We build and maintain robot cells that load lathes and small assembly machines.
We need a pneumatic three-jaw centric gripper, size 50, that picks up round parts from outside or inside.

1. Quantity: 1,500 a year.
2. All three jaws move together, 4 mm each. A full stroke takes 0.03 s, and the grip centre repeats within 0.05 mm.
3. Gripping from outside at 6 bar, it carries a 1.65 kg part by friction alone. Assume a friction coefficient of 0.1 and a twofold margin.
4. Gripping from inside at 6 bar, the jaws press outward with 355 N in total, measured 20 mm from the jaw faces.
5. Our fingers are up to 70 mm long. Any one jaw must also stand a 500 N pull along the gripper's axis.
6. The air supply can reach 8 bar. Hoses connect at M5 side ports for 4 mm tube. The same air must also be able to enter through two M3 ports in the mounting face, on a 40.4 mm circle, 22.5° either side of one mounting screw.
7. Our adapters have three screws on a 45 mm circle, either M4 from the adapter or M3 from the jaw side. Two 3 mm dowels lie opposite each other on a 46 mm circle, 90° from the screw named above.
8. Each finger bolts on with two M3 screws 12 mm apart, with 5 mm centring sleeves.
9. Our 4 mm round magnetic switches must detect both end positions. Their bracket, or a dust cover, needs two M3 holes 14.5 mm apart above each jaw.
10. Without air fittings it stays within 80 mm across, jaws open, and 38 mm in height. With fittings it weighs at most 300 g.
11. The halls are dry and dusty: IP40. We must be able to blow out or regrease the mechanism through an M3 fitting without opening it.
12. Our fitters change seals and jaws on the bench with hand tools.

# The design

**What the part's weight asks of the jaws**

A 1.65 kg part weighs 16.2 N. At a friction coefficient of 0.1 and a twofold margin, the jaws must close with 16.2 × 2 / 0.1 = 324 N in total. Gripping from inside needs 355 N. So the drive has to pull nearly as hard as it pushes, and a single-acting cylinder with a return spring is out.

The fingers make the hardest load case. A force 70 mm out tries to tip the jaw in its guide, and a 38 mm high gripper leaves little room for a guide.

**One movement shared by three jaws**

Three small radial cylinders would each find their own position, so the part would not be centred without a further linkage. Three bell cranks on one piston do centre, but each puts its load on small pins: a 3 mm pin 4 mm long offers 12 mm².

I choose one central piston that moves a three-armed wedge hook along the axis. Each arm ends in a slanted T-head that runs in a slanted T-slot of its jaw. The outer ramp pushes the jaw out and the lips behind the head draw it in. The push face is about 32 mm².

**Bore and ramp angle**

With a 34 mm bore and a 9.44 mm stem, 6 bar gives 908 × 0.6 = 545 N opening and 838 × 0.6 = 503 N closing. The ramps stand 40° from the axis, so 4 mm of jaw needs 4 / tan 40° = 4.77 mm of piston.

I assume 0.1 for greased friction, an angle of 5.7°. The ramps then deliver 503 / tan 45.7° = 491 N closing and 532 N opening, before the guides take their share.

The guide holds each jaw over about 22 mm. With the force 20 mm from the jaw face, the lever to the ramp is about 30 mm. Each newton of grip causes 2 × 30 / (⅔ × 22) = 4.1 N of rubbing load, which costs 0.41 N. That leaves 491 / 1.41 = 348 N closing and 377 N opening.

The same sum shows the limits:
- A 45° ramp closes with 292 N and a 30 mm bore with 264 N. Both are too weak.
- A 40 mm bore would break into the air drillings under the direct ports, whose circle is fixed.
- A 30° ramp lengthens both cylinder and hook chamber by 2.2 mm, which makes the gripper 38.8 mm high.
- A 35° ramp would fit at 36.4 mm and give more force, but uses a fifth more air per stroke. I drew 40°, which proves too weak for 70 mm fingers.

**Long fingers in a short guide**

Each jaw has three ribs a side, with 15° flanks at 3 mm pitch. They bear on 2.4 mm of depth each, 14.4 mm in all. At 8 bar and with no friction at all, one jaw could press with 288 N. At an 80 mm lever the pressure at the guide's end is 6 × 288 × 80 / (14.4 × 22²) = 20 MPa. A single rib a side would see three times that.

The play is 0.03 mm a face as cut, and anodising takes half. The remaining 0.03 mm lets a 70 mm fingertip tilt by about 0.1 mm. Grip force takes this up the same way each time.

**A piston that swallows its own bearing**

The hook needs a long guide, because three jaws never load it equally. The stem runs in a collar 8 mm long, with a 2.6 mm land either side of its seal. The collar stands 5.1 mm above the cylinder floor. Under a flat piston it would raise the gripper to about 39 mm, so the piston is hat-shaped and its hollow hub passes over the collar.

The stem alone guides piston and hook. The piston's rim runs 0.15 mm clear of the bore, and only its X-ring touches. The hub stops on the cover when closed and on the collar when open. The rim keeps 0.4 mm from both ends, so air gets behind it.

Hook and piston are separate pieces, since the arms cannot pass the stem's hole. A three-flat key sets them to each other and an M4 screw holds them.

**Air and switches in the cylinder wall**

An upright drilling under each direct port crosses its side port and opens into the bore through a scallop. No air channel runs in the cover joint. The cover seats metal to metal, with one O-ring round its spigot and one under each direct port. Set screws shut the direct ports. For air through the adapter they come out, and M5 plugs replace the elbows.

With open hoses the jaws would drop the part as soon as the air fails. So two pilot-operated check valves for 4 mm tube are to come in the box, each with a hand vent. One goes into each hose close to the gripper, and pressure in the other hose opens it. For air through the adapter they sit in the hoses that feed it. They are fixed to the robot's arm, so the gripper's mass doesn't include them.

Two magnets in the piston face two switch slots, with 5.7 mm between magnet and slot. An M3 purge port in the belt leads to the hook chamber by a slanted 1.6 mm drilling.

**Materials and cutting**

At 1,500 a year I cut everything from bar and sheet, with no casting or forging tools.

- **Housing:** 7075-T6, turned, milled and hard anodised, so that steel jaws can slide directly in it. I estimate 105 g; in steel it would be about 290 g, nearly the whole mass limit. The guides run straight out through the side, so disc cutters can finish them.
- **Jaws and hook:** 16MnCr5, milled, case-hardened, ground on the sliding faces and blackened. Reliefs between the ribs let the wheel run out.
- **Piston and cover:** turned aluminium, 7075-T6 and 6061-T6.
- **Front plate:** laser-cut 304 sheet.

Seals, screws, plugs, magnets, push-in elbows and check valves are bought. There is no wiring inside.

**Drawing the jaws in with the hook**

The stem seal goes in first. The greased jaws slide in from outside and wait 6.6 mm out from closed. The hook enters from the jaw side, its pointed heads find the slots, and the ramps draw all three jaws in. The front plate closes the chamber and backs the hook while the piston goes onto its key. Two flats on the hub hold the piston against the screw. Cover, plugs and elbows follow.

Before service the air is shut off and, with no part in the jaws, both hand vents are opened, because the check valves keep pressure in the cylinder. Service runs the other way, with hex keys and a slotted tube key, since the piston's flats lie down in the bore. For the piston seal, cover and piston come off. The stem seal and jaws need the hook out.

**Check against the brief**

- **1,500 a year:** no part needs a casting or forging tool of its own; machine hours are not costed.
- **Travel:** missed by 0.07 mm: 4.0 mm a jaw, less the play at the ramps. The collar must become 0.08 mm shorter.
- **Stroke time:** to be tested. An opening stroke takes 4.3 cm³, about 30 cm³ of free air at 6 bar, through 2.4 mm drillings and scallops only 1.2 mm high.
- **Repeat within 0.05 mm:** to be tested. The stem's play, 0.03 mm after anodising, lets the centre shift, and must shrink if the test fails.
- **1.65 kg with twofold margin:** missed on long fingers. On 20 mm ones 348 N is only 7 % over by calculation, which 35 N of seal friction at the piston would use up, so it isn't shown and is to be tested. At 70 mm the guide's rubbing leaves 491 / 2.09 = 235 N, a margin of 1.45. The twofold margin ends at about 28 mm. A 35° ramp would give 280 N and still miss. Before release the ramp must become steeper still and the guide longer, until a test shows 324 N at 70 mm within the limits on size, mass and stroke time. The strength sums below must then be redone for the higher jaw force.
- **355 N opening:** not shown. 377 N by calculation leaves room for just 32 N of seal friction. The steeper ramp must add reserve here too, and is to be tested.
- **70 mm fingers, strength:** met by calculation for a single load, not shown for fatigue. The 20 MPa in the guide bends the lowest housing land, 1.46 mm thick at its root over the front plate's seat, to 20 × 2.4 × 1.45 / (1.46² / 6) = 196 MPa, under half the yield strength of 7075-T6. But each grip repeats part of it at a 0.4 mm groove corner under hard anodising, so the fatigue life must be worked out before release, and the land thickened if it falls short. The finger tips about the edge of the jaw's pad, 4 and 16 mm from its screws, so the farther one takes 288 × 70 × 16 / (16² + 4²) = 1.2 kN, or 236 MPa. The finger screws must be class 8.8 or better.
- **500 N on one jaw:** met. The ribs see 500 / (14.4 × 22) = 1.6 MPa on average, about twice that at the outer end with the jaw open, a sixth of the 20 MPa above, and each M3 finger screw 250 / 5.03 = 50 MPa, against 640 MPa yield in class 8.8.
- **8 bar:** met by calculation. The cover lifts with 726 N, or 91 N a screw, against about 1.3 kN preload (0.8 Nm / (0.2 × 3 mm)). The widest gap between cover screws lies at the direct ports, so each unit is leak-tested there.
- **Adapter, finger, port and bracket patterns:** met. Screws, dowels and direct ports lie on 45, 46 and 40.4 mm circles, the dowels 90° and the ports 22.5° from the named screw; finger screws are 12 mm and bracket holes 14.5 mm apart.
- **Switches:** slots met; switching distance to be tested.
- **Size:** met, 71 of 80 mm across with the jaws open and 34.5 of 38 mm high.
- **Mass:** met, 257 of 300 g with elbows.
- **IP40:** to be tested. The gap beside each jaw pad is 0.35 mm, but there are no wipers, so fine dust gets in. A dust test must set the purging interval, or wipers must be added.
- **Purging and regreasing:** M3 port met; how far grease spreads along the guides is to be tested.
- **Bench service:** met only once the slotted tube key, the one special hand tool, is drawn and supplied.

Two further weak points: when the air fails, the grip lasts only as long as the seals and check valves hold the trapped air, and the elbows reach past the mounting face, so an adapter wider than about 60 mm must be cut away there; the buyer's width is still to be asked. How long the part is then held, and the stroke time with these valves, are to be tested. The steeper ramp and longer guide are not in the model yet: it still has the 40° ramp and the 22 mm guide. The check valves, M5 plugs and tube key are missing from it too.

design.py (build123d, millimetres) builds the pieces and their assembly, and ends with product, the parts list, where each made piece names the folder of its shop programs. Its other words: bodies: what moves as one, the first standing still; joins: how the copies of a body hold; joints: a tree, each at 0 in the pose drawn; stops: copies that meet at the end of a range; loops: pins that close a linkage; order: each copy with the way it comes from, and how far; show: about six seconds of the product at work; along: threaded on before the wire is fixed; yearly: how many are made in a year; spec: the ratings, loads, sizes and flows of such a product; aside: pushed off its place meanwhile; drives: what moves each axis; tools: tool points with their payload.

FILE: design.py
"""Pneumatic three-jaw centric gripper, size 50, 4 mm stroke a jaw.

One double-acting piston draws a three-armed wedge hook along the centre line. Its T-heads run in
slanted T-slots of three base jaws, which slide in multi-tooth guides. 
Heights (Z_...) count from the jaws' finger faces, angles from +x."""
import math

from build123d import *


# Axes
JAW_ANGLES = (270, 30, 150)
FLAT_ANGLES = (330, 90, 210)
PORT_FLAT, PURGE_FLAT = FLAT_ANGLES[:2]
JAW_STROKE = 4
RAMP = 40  # from the centre line
PISTON_STROKE = JAW_STROKE / math.tan(math.radians(RAMP))

# Housing, outside
BODY_D, BARREL_D = 65, 50.5
BLOCK_FLAT, BELT_FLAT = 24, 27  # from the centre line
Z_BASE, Z_BELT, Z_SHOULDER, Z_DECK = 1, 12, 18.2, 30.7
EDGE, BELT_EDGE, BARREL_ROOT = 0.2, 0.4, 0.5
BEVEL_H, BEVEL_ANGLE = 2.4, 30  # along the lower edge of each flat
BEVEL_W = BEVEL_H * math.tan(math.radians(BEVEL_ANGLE))
BRACKET_PITCH, Z_BRACKET = 14.5, 15.4  # two M3 over each jaw, for a sensor bracket or dust cover
BRACKET_SINK = 3.6
BRACKET_THREAD, BRACKET_DEPTH = 4.5, 6
BRACKET_FACE = math.sqrt((BODY_D / 2) ** 2 - (BRACKET_PITCH / 2) ** 2)

# Threads: major diameter, pitch, tap drill
M2, M3, M4, M5 = (2, 0.4, 1.6), (3, 0.5, 2.5), (4, 0.7, 3.3), (5, 0.8, 4.2)
HEAD_RATIO = 2.24  # ISO 10642 countersunk heads
DRILL_POINT = 140

# Mounting face: three M4 from the adapter, or three M3 from the jaw side, and two 3 H7 dowels
MOUNT_R, MOUNT_CLEAR = 22.5, 4.3
MOUNT_THREAD = 8
HEAD_ROOM = 6.4  # takes an ISO 4762 M3 head
DOWEL_R, DOWEL_D, DOWEL_CLEAR = 23, 3, 3.2  # the dowels pass the cover freely and fit in the housing
DOWEL_ANGLES = (PORT_FLAT - 90, PORT_FLAT + 90)
DOWEL_DEPTH, DOWEL_DRILL, DOWEL_DRILL_DEPTH = 3.5, 2.8, 4.5  # in the housing

# Sensor slots
SENSOR_ANGLES = (JAW_ANGLES[2] - 41, JAW_ANGLES[2] + 41)
SENSOR_R = 21.8
NOTCH_W, SENSOR_D = 5, 4.2  # in the cover; in the housing, for 4 mm round magnetic switches
SENSOR_NECK = 3  # of the C-slot along the barrel

# Cover, which seats on the deck metal to metal
COVER_T = 3.8
Z_TOP = Z_DECK + COVER_T
RECESS_D, RECESS_DEPTH = 32.5, 0.4
SPIGOT_PLAY, SPIGOT_H, LEAD_IN = 0.08, 3.6, 0.3
HUB_ROOM_D, HUB_ROOM_H = 20, 0.9  # takes the piston's hub, which stops on its roof
SCREW_R = 21.7
SCREW_ANGLES = tuple(PORT_FLAT + side * a for a in (43.5, 75.5, 103, 158) for side in (1, -1))
SCREW_CLEAR, SCREW_SINK, SCREW_STEP = 3.4, 6.4, 0.3  # each countersink begins with an upright step
SCREW_HEAD, SCREW_RIM, SCREW_L = 6, 0.2, 8  # DIN 7991 M3
SCREW_DROP = SCREW_STEP + (SCREW_SINK - SCREW_HEAD) / 2 - SCREW_RIM
SCREW_THREAD, SCREW_DEPTH = 5.5, 7

# Static seals, each in a closed groove of its own; what passes one leaks to the open air, not to the other chamber
COVER_SEAL_D, COVER_CORD, COVER_GROOVE_D, COVER_GROOVE_W = 31.5, 1.5, 31.7, 2  # round the spigot, squeezed by 0.35
PORT_SEAL_D, PORT_CORD, PORT_GROOVE_D, PORT_GROOVE_H = 3, 1, 5.2, 0.75  # under each direct port, squeezed by 0.25

# Cylinder. The stem alone guides piston and wedge, in a collar that stands up from the floor
BORE_D, BORE_LEAD, STEM_LEAD, LEAD_ANGLE = 34, 1, 0.6, 20  # each lead-in takes its seal unsqueezed
SPIGOT_D = BORE_D - SPIGOT_PLAY
Z_FLOOR, COLLAR_D = 16.2, 15
STEM_HOLE, STEM_PLAY = 9.5, 0.06
STEM_D = STEM_HOLE - STEM_PLAY
STEM_SEAL_D, STEM_CORD, STEM_GROOVE_D, STEM_GROOVE_W = 9.25, 1.78, 12.45, 2.2  # AS568-012 X-ring, squeezed by 15 %

# Piston, closed. Its rim runs clear of the bore, and its hollow hub passes over the collar and stops on it
PISTON_PLAY, PISTON_T, AIR_GAP = 0.3, 5.3, 0.4
PISTON_D = BORE_D - PISTON_PLAY
PISTON_HUB_D, PISTON_HUB_T, PISTON_HOLLOW_D, PISTON_BOSS_D, PISTON_RELIEF = 19, 5.5, 15.5, 13, 0.5
PISTON_CORD, PISTON_GROOVE_D, PISTON_GROOVE_W, PISTON_LAND = 2.62, 29.6, 3.2, 0.9  # AS568-122 X-ring, stretched by 5 % and squeezed by 14 %
Z_PISTON = Z_DECK - SPIGOT_H - AIR_GAP - PISTON_T
Z_HUB = Z_DECK + HUB_ROOM_H
Z_SEAT = Z_HUB - PISTON_HUB_T
Z_COLLAR = Z_SEAT - PISTON_STROKE
GRIP_W, GRIP_H = 17, 3.5  # two flats on the hub, to set the piston by and to hold it against the screw
GRIP_ANGLES = (JAW_ANGLES[2] - 90, JAW_ANGLES[2] + 90)
MAGNET_D, MAGNET_H, MAGNET_R, MAGNET_POCKET, MAGNET_DEPTH = 4, 4, 12, 4.1, 4.1  # in sight from the cover side; they face the sensor slots
KEY_D, KEY_FLAT, KEY_H, KEY_CORNER, KEY_PLAY, KEY_LEAD = 6.5, 2.8, 2, 1.5, 0.03, 0.4  # a flat toward each arm, so the wedge fits any way round
KEY_DEPTH = KEY_H + EDGE
BOLT_L, BOLT_HEAD, BOLT_CLEAR, BOLT_DROP = 10, HEAD_RATIO * M4[0], 4.3, 0.2
BOLT_THREAD, BOLT_DEPTH = 8, 9.5

# Air: port A opens the jaws, port B closes them
PORT_A, PORT_B = PORT_FLAT + 15, PORT_FLAT - 15
DIRECT_A, DIRECT_B = PORT_FLAT + 22.5, PORT_FLAT - 22.5
Z_PORT, PORT_SEAT, PORT_SPOT = 24, 24.6, 9.5  # M5 ports as ISO 16030
PORT_THREAD, PORT_DEPTH = 4.5, 5.7
DIRECT_R, PLUG_L, PLUG_DROP = 20.2, 3, 0.1  # M3 ports for hose-free supply
RISER_D = 2.4  # an upright drilling under each direct port crosses its side port
FEED_D, FEED_R, FEED_H, Z_FEED = 9, 15.2, 1.2, 26.2  # scallops from the risers into the bore
RISERS = ((DIRECT_A, Z_PORT - 1), (DIRECT_B, Z_FLOOR))
FEEDS = ((DIRECT_A + 5, Z_FEED), (DIRECT_B, Z_FLOOR))
BYPASS_DEPTH, BYPASS_RAMP = 0.35, 0.6  # feed A opens in this ring, so that the piston seal goes in past its edges
PURGE_OFFSET, Z_PURGE, PURGE_DROP = -4.2, 15.1, 0.4  # an M3 port square to the belt's flat, which seats a purge fitting or a grease nipple
PURGE_THREAD, PURGE_DEPTH = 4.5, 6
PURGE_BORE, PURGE_SLANT, PURGE_LENGTH = 1.6, 9, 19  # drilled through the port's core, it dips under the cylinder into the wedge chamber

# Multi-tooth guide. Guides and ramps are filled with EP grease for sliding faces; bore, stem and seals take a grease that suits NBR
SLOT_W, Z_CEILING = 10.7, 13.3
GROOVES_W, GROOVE_MOUTH, GROOVE_CORNER, RIB_FLANK = 16, 2.5, 0.4, 15
Z_RIB, RIB_PITCH = 4, 3
RIB_HEIGHTS = tuple(Z_RIB + k * RIB_PITCH for k in range(3))
GUIDE_PLAY = 0.03  # on each face, before the anodising takes 0.015 of it
JAW_W = SLOT_W - 2 * GUIDE_PLAY
RIBS_W, PAD_W, JAW_H = 15.5, 10, 13.1

# Base jaw, closed
JAW_END = 30.7
JAW_NOSE, PAD_START, Z_STEP = 5.5, 10.7, 2.3
RIB_LEAD, PAD_EDGE = 0.6, 0.3
NOSE_LEAD, Z_BAND = 1, 11.3  # flanks and guide bands fall away by LEAD_IN over this length
RELIEF_W, RELIEF_DEPTH = 0.8, 0.1  # run-out for the grinding wheel between the ribs
GREASE_AT, GREASE_R, GREASE_DEPTH = 19, 4, 0.4
FINGER_PITCH = 12  # two M3 with 5 H7 seats for centring sleeves
FINGER_HOLES = tuple((PAD_START + JAW_END + way * FINGER_PITCH) / 2 for way in (-1, 1))
SLEEVE_D, SLEEVE_DEPTH, FINGER_THREAD, FINGER_DEPTH = 5, 2, 6, 7

# Wedge hook, closed; ramps are measured square to themselves from the origin
RAMP_PUSH, RAMP_PULL, LIP_T = 4.5, 1.8, 2.2  # the jaw's T-slot
RAMP_PLAY, RAMP_ROOM = 0.025, 0.35
HOOK_PUSH, HOOK_PULL = RAMP_PUSH - RAMP_PLAY, RAMP_PULL + RAMP_PLAY
ARM_W, NECK_W, SIDE_ROOM, NECK_ROOM = 8, 4, 0.15, 0.25
HOOK_EDGE = 0.4  # on the T-heads' long edges: clears what the grinding wheel leaves in the T-slot's corners
HOOK_LEAD, HOOK_LEAD_R = 0.7, 11  # on their upper edges, which enter the jaws first
HOOK_TIP_R, HOOK_TIP_ANGLE = 13.4, 30  # a cone brings each T-head to a point, which finds the mouth of its slot
WEDGE_D, ARM_ROOT = 30, 3.5
Z_WEDGE, Z_WEDGE_TOP = 7.1, 13
UNDERCUT_D, UNDERCUT_W = 9, 0.8
CHAMBER_D = 20
Z_STEM_SEAL = (Z_CEILING + Z_COLLAR) / 2
HOOK_IN = 6.6  # the jaws stand so far out from closed, within 0.9, when the wedge goes in

# Front plate
PLATE_D, PLATE_FLAT, PLATE_T, PLATE_CORNER = 32.5, 10.4, 1.5, 4
PLATE_SEAT, PLATE_ROOM = 1, 0.15
Z_PLATE = Z_BASE + PLATE_SEAT - PLATE_T
PLATE_SCREW_R, PLATE_CLEAR, PLATE_HEAD, PLATE_SCREW_L = 12.5, 2.4, HEAD_RATIO * M2[0], 5
PLATE_THREAD, PLATE_DEPTH = 4.5, 5.5

# Push-in elbows: heights from the seat, lengths from the stud's axis
ELBOW_LEAN = {PORT_A: -16, PORT_B: 29}
STUD_L, STUD_BORE, STUD_HEX, STUD_PIN_D = 3, 2.4, 8, 4.4
WASHER_D, WASHER_T = 8, 0.5
STUD_NECK, STUD_H, STUD_PIN_H, STUD_TURN = 1.2, 5.6, 8.5, 20
HUB_D, HUB_H, KNEE_D, KNEE_H, WEB_T, WEB_R = 8, 7.8, 6.2, 11, 1.6, 3.8
SOCKET_D, SOCKET_START, SOCKET_TAPER, SOCKET_END = 8.2, 5.5, 10, 12.2
FERRULE_D, FERRULE_END, RELEASE_STEM_D, RELEASE_START = 7.8, 13, 6.4, 9.5
RELEASE_D, RELEASE_W, RELEASE_T, RELEASE_END = 9.4, 8, 1.5, 15.2
TUBE_BORE, TUBE_STOP, BARB_D, BARB_T = 4.1, 3, 7, 0.8

UP = (Align.CENTER, Align.CENTER, Align.MIN)
DOWN = (Align.CENTER, Align.CENTER, Align.MAX)
OUT = (Align.MIN, Align.CENTER)
FAR = 50


def tan(angle):
    return math.tan(math.radians(angle))


def polar(r, angle, side=0):
    """The point r out along a direction, and side to the left of it."""
    c, s = math.cos(math.radians(angle)), math.sin(math.radians(angle))
    return r * c - side * s, r * s + side * c


def around(r, angles, z=0):
    """Places on a circle, each with its x pointing outward."""
    return [Location((*polar(r, a), z), (0, 0, a)) for a in angles]


def wall(r, angle, z, side=0):
    """A plane that faces outward, with its y upright."""
    return Plane((*polar(r, angle, side), z), (*polar(0, angle, 1), 0), (*polar(1, angle), 0))


def ramp(depth, angle=0):
    """A plane parallel to the ramps that faces the jaw at that angle, with its x running up the ramp."""
    c, s = math.cos(math.radians(RAMP)), math.sin(math.radians(RAMP))
    normal = Vector(*polar(c, angle), -s)
    return Plane(normal * depth, (*polar(s, angle), c), normal)


def drilled(d, depth):
    """A blind hole with the drill's point, down from z = 0."""
    with BuildPart(mode=Mode.PRIVATE) as hole:
        with BuildSketch(Plane.XZ):
            Polygon((0, 0), (0, -depth - d / 2 / tan(DRILL_POINT / 2)), (d / 2, -depth), (d / 2, 0), align=None)
        revolve(axis=Axis.Z)
    return hole.part


def tapped(thread, length, depth):
    """A blind tapped hole, down from z = 0."""
    with BuildPart(mode=Mode.PRIVATE) as hole:
        add(drilled(thread[2], depth))
        Cylinder(thread[0] / 2, length, align=DOWN)
    return hole.part


def sink(d):
    """A 90 degree countersink, down from z = 0."""
    with BuildPart(mode=Mode.PRIVATE) as cone:
        Cone(0, d / 2, d / 2, align=DOWN)
    return cone.part


def three_sided(d, flat, angles):
    """A disc with three flats."""
    with BuildSketch(mode=Mode.PRIVATE) as outline:
        Circle(d / 2)
        with Locations(*around(flat, angles)):
            Rectangle(FAR, 2 * FAR, align=OUT, mode=Mode.SUBTRACT)
    return outline.sketch


def notches(r, angles, width):
    """U-shaped notches that are open to the rim."""
    with BuildSketch(mode=Mode.PRIVATE) as outline:
        with Locations(*around(r, angles)):
            Circle(width / 2)
            Rectangle(BODY_D / 2 - r + width, width, align=OUT)
    return outline.sketch


def purge_mouth():
    """The seat of the purge port, on the belt's flat."""
    return wall(BELT_FLAT, PURGE_FLAT, Z_PURGE, PURGE_OFFSET)


def purge_drilling():
    """A plane at the mouth, square to the slanted drilling, which crosses the port's axis halfway along its thread."""
    return Plane(purge_mouth().location * Location((0, PURGE_THREAD / 2 * tan(PURGE_SLANT), 0), (-PURGE_SLANT, 0, 0)))


def rib_half(y, play=GUIDE_PLAY):
    """Half the thickness of a rib, y from the jaw's middle; without play, of its groove."""
    return GROOVE_MOUTH / 2 - (y - SLOT_W / 2) * tan(RIB_FLANK) - play / math.cos(math.radians(RIB_FLANK))


def rib_points(root, tip, play):
    """One side of the three ribs or grooves, from below."""
    return [(y, z + way * rib_half(y, play)) for z in RIB_HEIGHTS for y, way in ((root, -1), (tip, -1), (tip, 1), (root, 1))]


def both_sides(points):
    return points + [(-y, z) for y, z in reversed(points)]


def guide_section():
    with BuildSketch(mode=Mode.PRIVATE) as section:
        side = [(SLOT_W / 2, 0), *rib_points(SLOT_W / 2, GROOVES_W / 2, 0), (SLOT_W / 2, Z_CEILING)]
        Polygon(*both_sides(side), align=None)
        fillet([v for v in section.vertices() if abs(v.X) > RIBS_W / 2], GROOVE_CORNER)
    return section.sketch


def flank_planes():
    """At the jaw's nose, a plane square to each flank that faces from its root to its tip."""
    return [Plane((JAW_NOSE, side * JAW_W / 2, z + way * rib_half(JAW_W / 2)), (1, 0, 0), (0, side, -way * tan(RIB_FLANK)))
            for z in RIB_HEIGHTS for side in (1, -1) for way in (1, -1)]


def plate_outline(room=0):
    with BuildSketch(mode=Mode.PRIVATE) as outline:
        add(three_sided(PLATE_D + 2 * room, PLATE_FLAT + room, JAW_ANGLES))
        fillet(outline.vertices(), PLATE_CORNER + room)
    return outline.sketch


def key_outline(play=0):
    with BuildSketch(mode=Mode.PRIVATE) as outline:
        add(three_sided(KEY_D + 2 * play, KEY_FLAT + play, JAW_ANGLES))
        fillet(outline.vertices(), KEY_CORNER + play)
    return outline.sketch


def make_housing():
    with BuildPart() as housing:
        # Belt, guide block and barrel
        with BuildSketch(Plane.XY.offset(Z_BELT)):
            add(three_sided(BODY_D, BELT_FLAT, FLAT_ANGLES))
        extrude(amount=Z_SHOULDER - Z_BELT)
        chamfer(housing.faces().sort_by(Axis.Z)[-1].edges(), BELT_EDGE)
        with BuildSketch(Plane.XY.offset(Z_BASE)):
            add(three_sided(BODY_D, BLOCK_FLAT, FLAT_ANGLES))
        extrude(amount=Z_BELT - Z_BASE)
        for a in FLAT_ANGLES:
            with BuildSketch(wall(0, a - 90, 0)):
                Polygon((BLOCK_FLAT - BEVEL_W, Z_BASE), (BLOCK_FLAT, Z_BASE), (BLOCK_FLAT, Z_BASE + BEVEL_H), align=None)
            extrude(amount=FAR, both=True, mode=Mode.SUBTRACT)
        with Locations((0, 0, Z_SHOULDER)):
            Cylinder(BARREL_D / 2, Z_DECK - Z_SHOULDER, align=UP)
        fillet(housing.edges().filter_by(lambda e: e.is_closed).sort_by(Axis.Z)[0], BARREL_ROOT)
        chamfer(housing.faces().sort_by(Axis.Z)[-1].edges(), EDGE)
        with BuildSketch(Plane.XZ):
            with Locations((BODY_D / 2, Z_BASE)):
                RegularPolygon(BELT_EDGE, 4)
        revolve(axis=Axis.Z, mode=Mode.SUBTRACT)

        # Wedge chamber, stem bearing with its seal groove, collar, and the bore with its bypass ring
        with BuildSketch(Plane.XZ):
            bore, hole, groove, collar = BORE_D / 2, STEM_HOLE / 2, STEM_GROOVE_D / 2, COLLAR_D / 2
            low, high = Z_STEM_SEAL - STEM_GROOVE_W / 2, Z_STEM_SEAL + STEM_GROOVE_W / 2
            Polygon((0, Z_BASE), (CHAMBER_D / 2, Z_BASE), (CHAMBER_D / 2, Z_CEILING), (hole + LEAD_IN, Z_CEILING), (hole, Z_CEILING + LEAD_IN),
                    (hole, low), (groove, low), (groove, high), (hole, high), (hole, Z_COLLAR - LEAD_IN), (hole + LEAD_IN, Z_COLLAR),
                    (collar, Z_COLLAR), (collar, Z_FLOOR), (bore, Z_FLOOR),
                    (bore, Z_FEED - BYPASS_RAMP), (bore + BYPASS_DEPTH, Z_FEED), (bore + BYPASS_DEPTH, Z_FEED + FEED_H), (bore, Z_FEED + FEED_H + BYPASS_RAMP),
                    (bore, Z_DECK - BORE_LEAD), (bore + BORE_LEAD * tan(LEAD_ANGLE), Z_DECK), (0, Z_DECK), align=None)
        revolve(axis=Axis.Z, mode=Mode.SUBTRACT)

        # Jaw guides
        for a in JAW_ANGLES:
            with BuildSketch(wall(JAW_NOSE - 1, a, 0)):
                add(guide_section())
            extrude(amount=FAR, mode=Mode.SUBTRACT)

        # Seat and screw holes of the front plate
        with BuildSketch(Plane.XY.offset(Z_BASE)):
            add(plate_outline(PLATE_ROOM))
        extrude(amount=PLATE_SEAT, mode=Mode.SUBTRACT)
        with Locations(*[place * Rot(180, 0, 0) for place in around(PLATE_SCREW_R, FLAT_ANGLES, Z_BASE + PLATE_SEAT)]):
            add(tapped(M2, PLATE_THREAD, PLATE_DEPTH), mode=Mode.SUBTRACT)

        # Mounting holes and the cut-outs for their screw heads
        with BuildSketch(Plane.XY.offset(Z_BASE)):
            add(notches(MOUNT_R, FLAT_ANGLES, HEAD_ROOM))
        extrude(amount=Z_BELT - Z_BASE, mode=Mode.SUBTRACT)
        with Locations(*around(MOUNT_R, FLAT_ANGLES, Z_DECK)):
            add(tapped(M4, MOUNT_THREAD, Z_DECK - Z_BELT + 1), mode=Mode.SUBTRACT)
        with Locations(*around(DOWEL_R, DOWEL_ANGLES, Z_DECK)):
            add(drilled(DOWEL_DRILL, DOWEL_DRILL_DEPTH), mode=Mode.SUBTRACT)
            Cylinder(DOWEL_D / 2, DOWEL_DEPTH, align=DOWN, mode=Mode.SUBTRACT)
        with Locations(*around(SCREW_R, SCREW_ANGLES, Z_DECK)):
            add(tapped(M3, SCREW_THREAD, SCREW_DEPTH), mode=Mode.SUBTRACT)

        # Sensor slots: open through block and belt, C-shaped along the barrel
        with BuildSketch(Plane.XY.offset(Z_BASE)):
            add(notches(SENSOR_R, SENSOR_ANGLES, SENSOR_D))
        extrude(amount=Z_SHOULDER + BARREL_ROOT - Z_BASE, mode=Mode.SUBTRACT)
        with BuildSketch(Plane.XY.offset(Z_SHOULDER)):
            with Locations(*around(SENSOR_R, SENSOR_ANGLES)):
                Circle(SENSOR_D / 2)
            add(notches(SENSOR_R, SENSOR_ANGLES, SENSOR_NECK))
        extrude(amount=Z_DECK - Z_SHOULDER, mode=Mode.SUBTRACT)

        # Bracket holes
        for a in JAW_ANGLES:
            with Locations(*[wall(BRACKET_FACE, a, Z_BRACKET, side * BRACKET_PITCH / 2) for side in (1, -1)]):
                add(tapped(M3, BRACKET_THREAD, BRACKET_DEPTH), mode=Mode.SUBTRACT)
                Cone(0, BRACKET_SINK, BRACKET_SINK, mode=Mode.SUBTRACT)

        # Side ports with their spot faces
        with Locations(*[wall(PORT_SEAT, a, Z_PORT) for a in (PORT_A, PORT_B)]):
            Cylinder(PORT_SPOT / 2, 1, align=UP, mode=Mode.SUBTRACT)
            Cylinder(M5[0] / 2, PORT_THREAD, align=DOWN, mode=Mode.SUBTRACT)
            Cylinder(M5[2] / 2, PORT_DEPTH, align=DOWN, mode=Mode.SUBTRACT)

        # Risers, the feeds over and under the piston, and the purge port
        for a, bottom in RISERS:
            with Locations(*around(DIRECT_R, [a], Z_DECK)):
                add(drilled(RISER_D, Z_DECK - bottom), mode=Mode.SUBTRACT)
        for a, z in FEEDS:
            with Locations(*around(FEED_R, [a], z)):
                Cylinder(FEED_D / 2, FEED_H, align=UP, mode=Mode.SUBTRACT)
        with Locations(purge_mouth()):
            add(tapped(M3, PURGE_THREAD, PURGE_DEPTH), mode=Mode.SUBTRACT)
        with Locations(purge_drilling()):
            add(drilled(PURGE_BORE, PURGE_LENGTH), mode=Mode.SUBTRACT)
    return housing.part


def make_cover():
    """Its joint face lies on z = 0."""
    with BuildPart() as cover:
        with BuildSketch(Plane.XZ):
            rim, spigot, room, recess, floor = BARREL_D / 2, SPIGOT_D / 2, HUB_ROOM_D / 2, RECESS_D / 2, COVER_T - RECESS_DEPTH
            Polygon((0, HUB_ROOM_H), (room, HUB_ROOM_H), (room, LEAD_IN - SPIGOT_H), (room + LEAD_IN, -SPIGOT_H),
                    (spigot - LEAD_IN, -SPIGOT_H), (spigot, LEAD_IN - SPIGOT_H), (spigot, 0), (rim - EDGE, 0), (rim, EDGE),
                    (rim, COVER_T - EDGE), (rim - EDGE, COVER_T), (recess, COVER_T), (recess - RECESS_DEPTH, floor), (0, floor), align=None)
            with Locations((COVER_GROOVE_D / 2, -SPIGOT_H / 2)):
                Rectangle(COVER_CORD, COVER_GROOVE_W, align=OUT, mode=Mode.SUBTRACT)
        revolve(axis=Axis.Z)
        with BuildSketch():
            add(notches(SENSOR_R, SENSOR_ANGLES, NOTCH_W))
        extrude(amount=COVER_T, mode=Mode.SUBTRACT)
        with Locations(*around(SCREW_R, SCREW_ANGLES, COVER_T - SCREW_STEP)):
            CounterSinkHole(SCREW_CLEAR / 2, SCREW_SINK / 2, counter_sink_angle=90)
        with Locations(*around(MOUNT_R, FLAT_ANGLES, COVER_T)):
            Hole(MOUNT_CLEAR / 2)
        with Locations(*around(DOWEL_R, DOWEL_ANGLES, COVER_T)):
            CounterSinkHole(DOWEL_CLEAR / 2, DOWEL_D / 2 + EDGE, counter_sink_angle=90)

        # Direct ports
        with Locations(*around(DIRECT_R, (DIRECT_A, DIRECT_B))):
            Hole(M3[0] / 2)
            Cylinder(PORT_GROOVE_D / 2, PORT_GROOVE_H, align=UP, mode=Mode.SUBTRACT)
    return cover.part


def make_jaw():
    """It points along +x, and lies as it does when closed."""
    with BuildPart() as jaw:
        with BuildSketch(wall(JAW_NOSE, 0, 0)):
            ribs = rib_points(JAW_W / 2, RIBS_W / 2, GUIDE_PLAY)
            side = [(PAD_W / 2 - PAD_EDGE, 0), (PAD_W / 2, PAD_EDGE), (PAD_W / 2, ribs[0][1]), *ribs, (JAW_W / 2, JAW_H)]
            Polygon(*both_sides(side), align=None)
            with Locations(*[(way * RIBS_W / 2, z + RIB_PITCH / 2) for z in RIB_HEIGHTS[:-1] for way in (1, -1)]):
                Rectangle(RIBS_W - JAW_W + 2 * RELIEF_DEPTH, RELIEF_W, mode=Mode.SUBTRACT)
        extrude(amount=JAW_END - JAW_NOSE)
        chamfer(jaw.faces().sort_by(Axis.Z)[0].edges().sort_by(Axis.X)[-1], PAD_EDGE)

        # Lead-in at the nose, on the twelve flanks and the two guide bands
        with BuildSketch(*flank_planes(), *[Plane.XY.shift_origin((JAW_NOSE, way * JAW_W / 2, 0)).offset(Z_BAND) for way in (1, -1)]):
            Polygon((0, -LEAD_IN), (NOSE_LEAD, 0), (0, LEAD_IN), align=None)
        extrude(amount=RIB_PITCH, mode=Mode.SUBTRACT)

        # Lead-in at both ends of the ribs, and a grease pocket across their tips
        with BuildSketch():
            with Locations(*[(x, way * RIBS_W / 2) for x in (JAW_NOSE, JAW_END) for way in (1, -1)]):
                RegularPolygon(RIB_LEAD, 4)
            with Locations(*[(GREASE_AT, way * (RIBS_W / 2 + GREASE_R - GREASE_DEPTH)) for way in (1, -1)]):
                Circle(GREASE_R)
        extrude(amount=JAW_H, mode=Mode.SUBTRACT)

        # Step that passes over the front plate, and the finger holes
        Box(2 * PAD_START, RIBS_W, Z_STEP, align=UP, mode=Mode.SUBTRACT)
        with Locations(*[Location((x, 0, 0), (180, 0, 0)) for x in FINGER_HOLES]):
            add(tapped(M3, FINGER_THREAD, FINGER_DEPTH), mode=Mode.SUBTRACT)
            Cylinder(SLEEVE_D / 2, SLEEVE_DEPTH, align=DOWN, mode=Mode.SUBTRACT)
            add(sink(SLEEVE_D + 2 * LEAD_IN), mode=Mode.SUBTRACT)

        # Slanted T-slot between two cheeks
        slot, neck = ARM_W + 2 * SIDE_ROOM, NECK_W + 2 * NECK_ROOM
        for depth, width, length in ((RAMP_PUSH, slot, RAMP_PUSH - RAMP_PULL), (RAMP_PULL, neck, FAR), (RAMP_PULL - LIP_T, slot, FAR)):
            with BuildSketch(ramp(depth)):
                Rectangle(2 * FAR, width)
            extrude(amount=-length, mode=Mode.SUBTRACT)
    return jaw.part


def arms_outline():
    with BuildSketch(mode=Mode.PRIVATE) as outline:
        with Locations(*around(0, JAW_ANGLES)):
            Rectangle(WEDGE_D, ARM_W, align=OUT)
        fillet([v for v in outline.vertices() if math.hypot(v.X, v.Y) < ARM_W], ARM_ROOT)
        Circle(WEDGE_D / 2, mode=Mode.INTERSECT)
    return outline.sketch


def make_wedge():
    """It lies as it does when the jaws are closed"""
    with BuildPart() as wedge:
        with BuildSketch(Plane.XY.offset(Z_WEDGE)):
            add(arms_outline())
        height = Z_WEDGE_TOP - Z_WEDGE
        extrude(amount=height)
        with Locations((0, 0, Z_WEDGE)):
            Cone(HOOK_TIP_R + height * tan(HOOK_TIP_ANGLE), HOOK_TIP_R, height, align=UP, mode=Mode.INTERSECT)
        for a in JAW_ANGLES:
            with BuildSketch(ramp(HOOK_PUSH, a)):
                Rectangle(2 * FAR, 2 * ARM_W)
            extrude(amount=FAR, mode=Mode.SUBTRACT)
            with BuildSketch(ramp(HOOK_PULL, a)):
                Rectangle(2 * FAR, 2 * ARM_W)
                Rectangle(2 * FAR, NECK_W, mode=Mode.SUBTRACT)
            extrude(amount=-LIP_T - RAMP_ROOM, mode=Mode.SUBTRACT)

            # Chamfers along the T-head, and its lead-in
            with BuildSketch(Plane((0, 0, 0), ramp(0, a).z_dir, ramp(0, a).x_dir)):
                with Locations(*[(depth, way * ARM_W / 2) for depth in (HOOK_PUSH, HOOK_PULL) for way in (1, -1)]):
                    RegularPolygon(HOOK_EDGE, 4)
            extrude(amount=FAR, mode=Mode.SUBTRACT)
            with BuildSketch(wall(HOOK_LEAD_R, a, Z_WEDGE_TOP)):
                with Locations(*[(way * ARM_W / 2, 0) for way in (1, -1)]):
                    RegularPolygon(HOOK_LEAD, 4)
            extrude(amount=FAR, mode=Mode.SUBTRACT)

        # Stem and key
        with BuildSketch(Plane.XZ):
            stem, neck, lead = STEM_D / 2, UNDERCUT_D / 2, STEM_LEAD * tan(LEAD_ANGLE)
            Polygon((0, Z_WEDGE_TOP), (neck, Z_WEDGE_TOP), (neck, Z_WEDGE_TOP + UNDERCUT_W), (stem, Z_WEDGE_TOP + UNDERCUT_W),
                    (stem, Z_SEAT - STEM_LEAD), (stem - lead, Z_SEAT), (0, Z_SEAT), align=None)
        revolve(axis=Axis.Z)
        with BuildSketch(Plane.XY.offset(Z_SEAT)):
            add(key_outline(-KEY_PLAY))
        extrude(amount=KEY_H)
        chamfer(wedge.faces().sort_by(Axis.Z)[-1].edges(), KEY_LEAD)
        with Locations((0, 0, Z_SEAT + KEY_H)):
            add(tapped(M4, BOLT_THREAD, BOLT_DEPTH), mode=Mode.SUBTRACT)
    return wedge.part


def make_piston():
    """The underside of its rim lies on z = 0"""
    seat, top = Z_SEAT - Z_PISTON, Z_HUB - Z_PISTON
    with BuildPart() as piston:
        with BuildSketch(Plane.XZ):
            rim, hub, hollow, boss = PISTON_D / 2, PISTON_HUB_D / 2, PISTON_HOLLOW_D / 2, PISTON_BOSS_D / 2
            Polygon((0, seat), (hollow, seat), (hollow, LEAD_IN), (hollow + LEAD_IN, 0), (rim - EDGE, 0), (rim, EDGE), (rim, PISTON_T - EDGE), (rim - EDGE, PISTON_T),
                    (hub, PISTON_T), (hub, top - PISTON_RELIEF - LEAD_IN), (hub - LEAD_IN, top - PISTON_RELIEF), (boss + PISTON_RELIEF, top - PISTON_RELIEF),
                    (boss, top), (0, top), align=None)
            with Locations((PISTON_GROOVE_D / 2, PISTON_LAND + PISTON_GROOVE_W / 2)):
                Rectangle(PISTON_CORD, PISTON_GROOVE_W, align=OUT, mode=Mode.SUBTRACT)
        revolve(axis=Axis.Z)

        # Keyed seat for the stem, and the screw
        with BuildSketch(Plane.XY.offset(seat)):
            add(key_outline())
        extrude(amount=KEY_DEPTH, mode=Mode.SUBTRACT)
        chamfer(piston.faces().filter_by(Plane.XY).sort_by_distance((0, 0, seat))[1].inner_wires()[0].edges(), LEAD_IN)
        with Locations((0, 0, top)):
            CounterSinkHole(BOLT_CLEAR / 2, BOLT_HEAD / 2 + BOLT_DROP, counter_sink_angle=90)

        # Flats to hold it by, and the magnet pockets
        with BuildSketch(Plane.XY.offset(top)):
            with Locations(*around(GRIP_W / 2, GRIP_ANGLES)):
                Rectangle(PISTON_HUB_D, PISTON_HUB_D, align=OUT)
        extrude(amount=-GRIP_H, mode=Mode.SUBTRACT)
        with Locations(*around(MAGNET_R, SENSOR_ANGLES, PISTON_T)):
            Cylinder(MAGNET_POCKET / 2, MAGNET_DEPTH, align=DOWN, mode=Mode.SUBTRACT)
    return piston.part


def make_plate():
    """Its outer face lies on z = 0"""
    with BuildPart() as plate:
        extrude(plate_outline(), amount=PLATE_T)
        with Locations(*[place * Rot(180, 0, 0) for place in around(PLATE_SCREW_R, FLAT_ANGLES)]):
            CounterSinkHole(PLATE_CLEAR / 2, PLATE_HEAD / 2, counter_sink_angle=90)
    return plate.part


# Bought parts

def x_ring(inner_d, cord):
    """Four lobes, with a hollow between each two."""
    with BuildPart() as ring:
        with BuildSketch(Plane.XZ):
            with Locations(((inner_d + cord) / 2, 0)):
                Rectangle(0.76 * cord, 0.76 * cord)
                with GridLocations(0.56 * cord, 0.56 * cord, 2, 2):
                    Circle(0.22 * cord)
        revolve(axis=Axis.Z)
    return ring.part


def make_piston_seal():
    """Stretched over the piston, midway between groove and bore, with its cord unsqueezed"""
    return x_ring((PISTON_GROOVE_D + BORE_D) / 2 - PISTON_CORD, PISTON_CORD)


def make_stem_seal():
    return x_ring(STEM_SEAL_D, STEM_CORD)


def o_ring(inner_d, cord):
    with BuildPart() as ring:
        Torus((inner_d + cord) / 2, cord / 2)
    return ring.part


def make_cover_seal():
    return o_ring(COVER_SEAL_D, COVER_CORD)


def make_port_seal():
    return o_ring(PORT_SEAL_D, PORT_CORD)


def socket(key, depth):
    with BuildPart(mode=Mode.PRIVATE) as hexagon:
        with BuildSketch():
            RegularPolygon(key / 2, 6, major_radius=False)
        extrude(amount=-depth)
    return hexagon.part


def countersunk_screw(d, length, head, key, rim=0):
    with BuildPart() as screw:
        with BuildSketch(Plane.XZ):
            edge = [(head / 2, -rim)] if rim else []
            Polygon((0, 0), (0, -length), (0.4 * d, -length), (d / 2, d / 10 - length), (d / 2, (d - head) / 2 - rim), *edge, (head / 2, 0), align=None)
        revolve(axis=Axis.Z)
        add(socket(key, 0.44 * d), mode=Mode.SUBTRACT)
    return screw.part


def make_cover_screw():
    return countersunk_screw(M3[0], SCREW_L, SCREW_HEAD, 2, SCREW_RIM)


def make_piston_screw():
    return countersunk_screw(M4[0], BOLT_L, BOLT_HEAD, 2.5)


def make_plate_screw():
    return countersunk_screw(M2[0], PLATE_SCREW_L, PLATE_HEAD, 1.3)


def make_plug():
    with BuildPart() as plug:
        Cylinder(M3[0] / 2, PLUG_L, align=DOWN)
        chamfer(plug.faces().sort_by(Axis.Z)[0].edges(), 0.35)
        add(socket(1.5, 1.2), mode=Mode.SUBTRACT)
    return plug.part


def make_magnet():
    with BuildPart() as magnet:
        Cylinder(MAGNET_D / 2, MAGNET_H, align=UP)
        chamfer(magnet.edges().filter_by(GeomType.CIRCLE), 0.15)
    return magnet.part


def along_tube(x):
    return Location((x, 0, KNEE_H), (0, 90, 0))


def make_elbow_stud():
    with BuildPart() as stud:
        with BuildSketch(Plane.XY.offset(WASHER_T)):
            RegularPolygon(STUD_HEX / 2, 6, major_radius=False)
        extrude(amount=STUD_H - WASHER_T)
        with BuildSketch(Plane.XZ):
            flat = STUD_HEX / 2
            Polygon((0, WASHER_T), (flat, WASHER_T), (flat, STUD_NECK), (flat + 1, STUD_NECK + 1), (flat + 1, STUD_H - 0.6), (flat, STUD_H), (0, STUD_H), align=None)
        revolve(axis=Axis.Z, mode=Mode.INTERSECT)
        with Locations((0, 0, -STUD_L)):
            Cylinder(M5[0] / 2, STUD_L + WASHER_T, align=UP)
        chamfer(stud.faces().sort_by(Axis.Z)[0].edges(), 0.4)
        Cylinder(STUD_PIN_D / 2, STUD_PIN_H, align=UP)  # the body swivels on this
        Hole(STUD_BORE / 2)
    return stud.part


def make_elbow_washer():
    with BuildPart() as washer:
        Cylinder(WASHER_D / 2, WASHER_T, align=UP)
        Hole(M5[0] / 2)
    return washer.part


def make_elbow_body():
    with BuildPart() as body:
        with Locations((0, 0, STUD_H)):
            Cylinder(HUB_D / 2, HUB_H - STUD_H, align=UP)
        chamfer(body.edges().filter_by(GeomType.CIRCLE), EDGE)
        with Locations((0, 0, HUB_H)):
            Cylinder(KNEE_D / 2, KNEE_H - HUB_H, align=UP)
        with Locations(along_tube(0)):
            Cylinder(KNEE_D / 2, SOCKET_START, align=UP)
            Sphere(KNEE_D / 2)
        with BuildSketch(Plane.XZ):  # the web that stiffens the back of the knee
            with Locations((0, KNEE_H)):
                Circle(WEB_R)
                Rectangle(SOCKET_START, WEB_R, align=(Align.MIN, Align.MIN))
                Rectangle(WEB_R, KNEE_H - HUB_H, align=(Align.MAX, Align.MAX))
                Rectangle(WEB_R, WEB_R, align=(Align.MIN, Align.MAX), mode=Mode.SUBTRACT)
        extrude(amount=WEB_T / 2, both=True)
        with Locations(along_tube(SOCKET_START)):
            Cylinder(SOCKET_D / 2, SOCKET_TAPER - SOCKET_START, align=UP)
        with Locations(along_tube(SOCKET_TAPER)):
            Cone(SOCKET_D / 2, FERRULE_D / 2, SOCKET_END - SOCKET_TAPER, align=UP)
        Cylinder(STUD_PIN_D / 2, STUD_PIN_H, align=UP, mode=Mode.SUBTRACT)
        Cylinder(STUD_BORE / 2, KNEE_H + STUD_BORE * 0.6, align=UP, mode=Mode.SUBTRACT)
        for x, d in ((0, STUD_BORE * 0.9), (TUBE_STOP, TUBE_BORE), (RELEASE_START - BARB_T, BARB_D)):
            with Locations(along_tube(x)):
                Cylinder(d / 2, FAR, align=UP, mode=Mode.SUBTRACT)
    return body.part


def make_elbow_ferrule():
    with BuildPart() as ferrule:
        with Locations(along_tube(RELEASE_START + BARB_T)):
            Cylinder(BARB_D / 2, SOCKET_END - RELEASE_START - BARB_T, align=UP)
        with Locations(along_tube(SOCKET_END)):
            Cylinder(FERRULE_D / 2, FERRULE_END - SOCKET_END, align=UP)
            Hole(RELEASE_STEM_D / 2)
    return ferrule.part


def make_elbow_release():
    with BuildPart() as release:
        with BuildSketch(along_tube(RELEASE_END - RELEASE_T)) as oval:
            Circle(RELEASE_D / 2)
            Rectangle(RELEASE_D, RELEASE_W, mode=Mode.INTERSECT)
            fillet(oval.vertices(), RELEASE_W / 2 - EDGE)
        extrude(amount=RELEASE_T)
        fillet(release.faces().sort_by(Axis.X)[-1].edges(), EDGE)
        with Locations(along_tube(RELEASE_START)):
            Cylinder(RELEASE_STEM_D / 2, RELEASE_END - RELEASE_T - RELEASE_START, align=UP)
            Cylinder(BARB_D / 2, BARB_T, align=UP)  # hooks behind the ferrule
            Hole(TUBE_BORE / 2)
    return release.part

ELBOWS = [wall(PORT_SEAT, a, Z_PORT).location * Rot(0, 0, 90 - lean) for a, lean in ELBOW_LEAN.items()]

if __name__ == "__main__":
    housing, cover, jaw, wedge, piston, plate = make_housing(), make_cover(), make_jaw(), make_wedge(), make_piston(), make_plate()
    piston_seal, stem_seal, cover_seal, port_seal = make_piston_seal(), make_stem_seal(), make_cover_seal(), make_port_seal()
    magnet, plug = make_magnet(), make_plug()
    cover_screw, piston_screw, plate_screw = make_cover_screw(), make_piston_screw(), make_plate_screw()
    stud, washer, elbow, ferrule, release = make_elbow_stud(), make_elbow_washer(), make_elbow_body(), make_elbow_ferrule(), make_elbow_release()
    assembly = Compound(children=[
        Location((0, 0, 0)) * housing,  # Housing-1
        Location((0, 0, Z_STEM_SEAL)) * stem_seal,  # Stem seal-1
        *[place * jaw for place in around(0, JAW_ANGLES)],  # Base jaw
        Location((0, 0, 0)) * wedge,  # Wedge hook-1
        Location((0, 0, Z_PISTON)) * piston,  # Piston-1
        Location((0, 0, Z_PISTON + PISTON_LAND + PISTON_GROOVE_W / 2)) * piston_seal,  # Piston seal-1
        *[place * magnet for place in around(MAGNET_R, SENSOR_ANGLES, Z_PISTON + PISTON_T - MAGNET_DEPTH)],  # Magnet
        Location((0, 0, Z_HUB - BOLT_DROP)) * piston_screw,  # Piston screw-1
        Location((0, 0, Z_DECK - SPIGOT_H / 2)) * cover_seal,  # Cover seal-1
        *[place * port_seal for place in around(DIRECT_R, (DIRECT_A, DIRECT_B), Z_DECK + PORT_GROOVE_H / 2)],  # Port seal
        Location((0, 0, Z_DECK)) * cover,  # Cover-1
        *[place * cover_screw for place in around(SCREW_R, SCREW_ANGLES, Z_TOP - SCREW_DROP)],  # Cover screw
        *[place * plug for place in around(DIRECT_R, (DIRECT_A, DIRECT_B), Z_TOP - PLUG_DROP)],  # Port plug
        purge_mouth().offset(-PURGE_DROP).location * plug,  # Purge plug-1
        Location((0, 0, Z_PLATE)) * plate,  # Front plate-1
        *[place * Rot(180, 0, 0) * plate_screw for place in around(PLATE_SCREW_R, FLAT_ANGLES, Z_PLATE)],  # Plate screw
        *[place * Rot(0, 0, STUD_TURN) * stud for place in ELBOWS],  # Elbow stud
        *[place * washer for place in ELBOWS],  # Elbow sealing ring
        *[place * elbow for place in ELBOWS],  # Elbow body
        *[place * ferrule for place in ELBOWS],  # Elbow ferrule
        *[place * release for place in ELBOWS],  # Elbow release ring
    ])


def copies(name, count):
    return [f"{name}-{k + 1}" for k in range(count)]


def outward(angle):
    return [*polar(1, angle), 0]


def thread(size, start, end, male=True):
    return {"male": male, "d": size[0], "pitch": size[1], "from": list(start), "to": list(end)}


ELBOW = "push-in elbow M5, 4 mm tube, swivelling, 10 bar, miniature"
ELBOW_PARTS = ("Elbow stud", "Elbow sealing ring", "Elbow body", "Elbow ferrule", "Elbow release ring")
JAWS = copies("Base jaw", 3)
NOMINAL_BAR, HIGHEST_BAR, STROKE_SECONDS = 6, 8, 0.03
OPENING_FORCE, JAW_LOAD = 355, 500  # N: of all three jaws at 6 bar; along z on one jaw
PUSH_AREA = math.pi / 4 * BORE_D ** 2
PULL_AREA = PUSH_AREA - math.pi / 4 * STEM_D ** 2
Z_HOOK = (Z_WEDGE + JAW_H) / 2
HOOK_R = (RAMP_PUSH + RAMP_PULL) / 2 / math.cos(math.radians(RAMP)) + Z_HOOK * tan(RAMP)

product = {
    "name": "Pneumatic three-jaw centric gripper, size 50",
    "yearly": 1500,
    "pieces": {
        "Housing": {"folder": "housing", "material": "aluminium 7075-T6", "finish": "#8f7a4a anodised aluminium"},
        "Cover": {"folder": "cover", "material": "aluminium 6061-T6", "finish": "#cdc28e anodised aluminium"},
        "Base jaw": {"folder": "base_jaw", "material": "case-hardening steel 16MnCr5", "finish": "blackened steel"},
        "Wedge hook": {"folder": "wedge_hook", "material": "case-hardening steel 16MnCr5", "finish": "blackened steel"},
        "Piston": {"folder": "piston", "material": "aluminium 7075-T6", "finish": "#8f7a4a anodised aluminium"},
        "Front plate": {"folder": "front_plate", "material": "stainless steel 304", "finish": "stainless steel"},
        "Cover seal": {"bought": f"ORING {COVER_SEAL_D}x{COVER_CORD}", "material": "rubber NBR", "finish": "black rubber"},
        "Port seal": {"bought": f"ORING {PORT_SEAL_D}x{PORT_CORD}", "material": "rubber NBR", "finish": "black rubber"},
        "Piston seal": {"bought": "X-ring seal 28.24 x 2.62, NBR 70", "material": "rubber NBR", "finish": "black rubber", "grams": 0.7},
        "Stem seal": {"bought": "X-ring seal 9.25 x 1.78, NBR 70", "material": "rubber NBR", "finish": "black rubber", "grams": 0.1},
        "Magnet": {"bought": "MAGNET 4x4"},
        "Piston screw": {"bought": "ISO10642 M4x10", "finish": "blackened steel"},
        "Cover screw": {"bought": "countersunk socket screw DIN 7991 M3x8, A2", "material": "stainless steel 304", "finish": "stainless steel", "grams": 0.5,
                        "threads": [thread(M3, (0, 0, (M3[0] - SCREW_HEAD) / 2 - SCREW_RIM), (0, 0, -SCREW_L))]},
        "Plate screw": {"bought": "ISO10642 M2x5", "finish": "stainless steel"},
        "Port plug": {"bought": "ISO4026 M3x3", "finish": "stainless steel"},
        "Purge plug": {"bought": "ISO4026 M3x3", "finish": "stainless steel"},
        "Elbow stud": {"bought": ELBOW, "material": "brass", "finish": "nickel", "grams": 2.4, "threads": [thread(M5, (0, 0, 0), (0, 0, -STUD_L))]},
        "Elbow sealing ring": {"bought": ELBOW, "material": "PA6", "finish": "black plastic", "grams": 0.02},
        "Elbow body": {"bought": ELBOW, "material": "pbt", "finish": "black plastic", "grams": 0.8},
        "Elbow ferrule": {"bought": ELBOW, "material": "stainless steel 304", "finish": "stainless steel", "grams": 0.2},
        "Elbow release ring": {"bought": ELBOW, "material": "pom", "finish": "#1e9bf0 plastic", "grams": 0.25},
    },
    "bodies": {
        "housing": ["Housing-1"],
        "piston": ["Piston-1", "Wedge hook-1", "Piston seal-1", "Piston screw-1", *copies("Magnet", 2)],
        **{f"jaw {k + 1}": [jaw] for k, jaw in enumerate(JAWS)},
    },
    "joins": [*[[magnet, "Piston-1", "glue"] for magnet in copies("Magnet", 2)],
              # Thread sealant shuts the plugs and the piston screw's seat, and threadlocker holds the screws; a hex key undoes them all
              *[[plug, "Cover-1", "glue"] for plug in copies("Port plug", 2)], ["Piston screw-1", "Piston-1", "glue"], ["Piston screw-1", "Wedge hook-1", "glue"],
              *[[screw, "Housing-1", "glue"] for screw in ("Purge plug-1", *copies("Cover screw", 8), *copies("Plate screw", 3))]],
    "joints": [
        {"name": "piston", "type": "slide", "on": "housing", "moves": "piston", "at": [0, 0, Z_PISTON], "axis": [0, 0, -1], "range": [0, PISTON_STROKE]},
        *[{"name": f"jaw {k + 1}", "type": "slide", "on": "housing", "moves": f"jaw {k + 1}", "at": [*polar(GREASE_AT, a), RIB_HEIGHTS[1]],
           "axis": outward(a), "range": [0, JAW_STROKE]} for k, a in enumerate(JAW_ANGLES)],
    ],
    "loops": [{"between": [f"jaw {k + 1}", "piston"], "type": "slot", "at": [*polar(HOOK_R, a), Z_HOOK], "axis": outward(a + 90),
               "along": list(ramp(0, a).x_dir)} for k, a in enumerate(JAW_ANGLES)],
    "stops": [{"joint": "piston", "at": 0, "between": ["Piston-1", "Cover-1"]},
              {"joint": "piston", "at": PISTON_STROKE, "between": ["Piston-1", "Housing-1"]}],
    # The piston's force as it closes, which is the weaker way, at 6 and at 8 bar
    "drives": [{"joint": "piston", "by": ["Housing-1", "Piston-1"], "rated": round(PULL_AREA * NOMINAL_BAR / 10), "peak": round(PULL_AREA * HIGHEST_BAR / 10),
                "speed": round(PISTON_STROKE / STROKE_SECONDS), "brake": False}],
    # All three jaws share the payload, which the user's fingers hold on the centre line
    "tools": [{"on": "Base jaw-1", "at": [0, 0, 0], "payload_kg": 1.65}],
    "order": [
        {"put": ["Housing-1"]},
        {"put": ["Stem seal-1"], "from": [0, 0, 1], "travel": 20},
        *[{"put": [jaw], "from": outward(a), "travel": 30} for jaw, a in zip(JAWS, JAW_ANGLES)],
        # The greased jaws wait HOOK_IN out. The T-heads catch their lips, and from there the rising wedge draws all three in along the ramps
        {"put": ["Wedge hook-1"], "from": [0, 0, -1], "travel": 30, "aside": {jaw: [*polar(HOOK_IN, a), 0] for jaw, a in zip(JAWS, JAW_ANGLES)}},
        # The front plate keeps wedge and jaws in, and backs the wedge while the piston goes on its key
        {"put": ["Front plate-1"], "from": [0, 0, -1], "travel": 10},
        {"put": copies("Plate screw", 3), "from": [0, 0, -1], "travel": 10},
        {"group": "piston", "steps": [{"put": ["Piston-1"]},
                                      {"put": copies("Magnet", 2), "from": [0, 0, 1], "travel": 12},
                                      {"put": ["Piston seal-1"], "from": [0, 0, -1], "travel": 8}]},
        # Held by the flats of its hub, with the magnets toward the sensor slots
        {"put": ["@piston"], "from": [0, 0, 1], "travel": 15},
        {"put": ["Piston screw-1"], "from": [0, 0, 1], "travel": 15},
        {"group": "cover", "steps": [{"put": ["Cover-1"]},
                                     {"put": ["Cover seal-1"], "from": [0, 0, -1], "travel": 8},
                                     {"put": copies("Port seal", 2), "from": [0, 0, -1], "travel": 8}]},  # grease keeps them in their recesses
        {"put": ["@cover"], "from": [0, 0, 1], "travel": 10},
        {"put": copies("Cover screw", 8), "from": [0, 0, 1], "travel": 12},
        {"put": copies("Port plug", 2), "from": [0, 0, 1], "travel": 8},
        {"put": ["Purge plug-1"], "from": list(purge_mouth().z_dir), "travel": 8},
        *[{"put": [f"{part}-{k + 1}" for part in ELBOW_PARTS], "from": outward(a), "travel": 12} for k, a in enumerate(ELBOW_LEAN)],
    ],
    "show": [{"move": {"piston": to}, "seconds": seconds} for seconds in (1.5, 1, 0.5) for to in (PISTON_STROKE, 0)],
    # No wire or board: the supply is air at 2 to 8 bar from a 5/2 valve, through elbow 1 to open and elbow 2 to close
    "spec": {
        "grams": 257,
        "ip": 40,
        "mates": [["Housing-1", f"PCD {2 * MOUNT_R:g}"], ["Housing-1", "M5"], ["Base jaw-1", f"holes {FINGER_PITCH}"]],
        # The force is that of all three jaws together, a third on each
        "work": [{"drive": "piston", "by": "fluid", "out": "jaw 1", "travel": JAW_STROKE, "newtons": OPENING_FORCE, "rated": round(PUSH_AREA * NOMINAL_BAR / 10)}],
        "loads": [{"in": "Housing-1", "bar": HIGHEST_BAR},
                  {"on": JAWS[0], "newtons": JAW_LOAD, "way": [0, 0, -1], "at": [*polar(sum(FINGER_HOLES) / 2, JAW_ANGLES[0]), 0]}],
        "flows": [{"of": "air", "bar": NOMINAL_BAR, "in": list((place * along_tube(RELEASE_END - 1)).position), "out": [*polar(MAGNET_R, a), z], "open": {"piston": at}, "bore": 1.2}
                  for place, a, z, at in zip(ELBOWS, ELBOW_LEAN, (Z_PISTON + PISTON_T - PISTON_STROKE / 2, Z_FLOOR + PISTON_STROKE / 2), (PISTON_STROKE, 0))],
    },
}
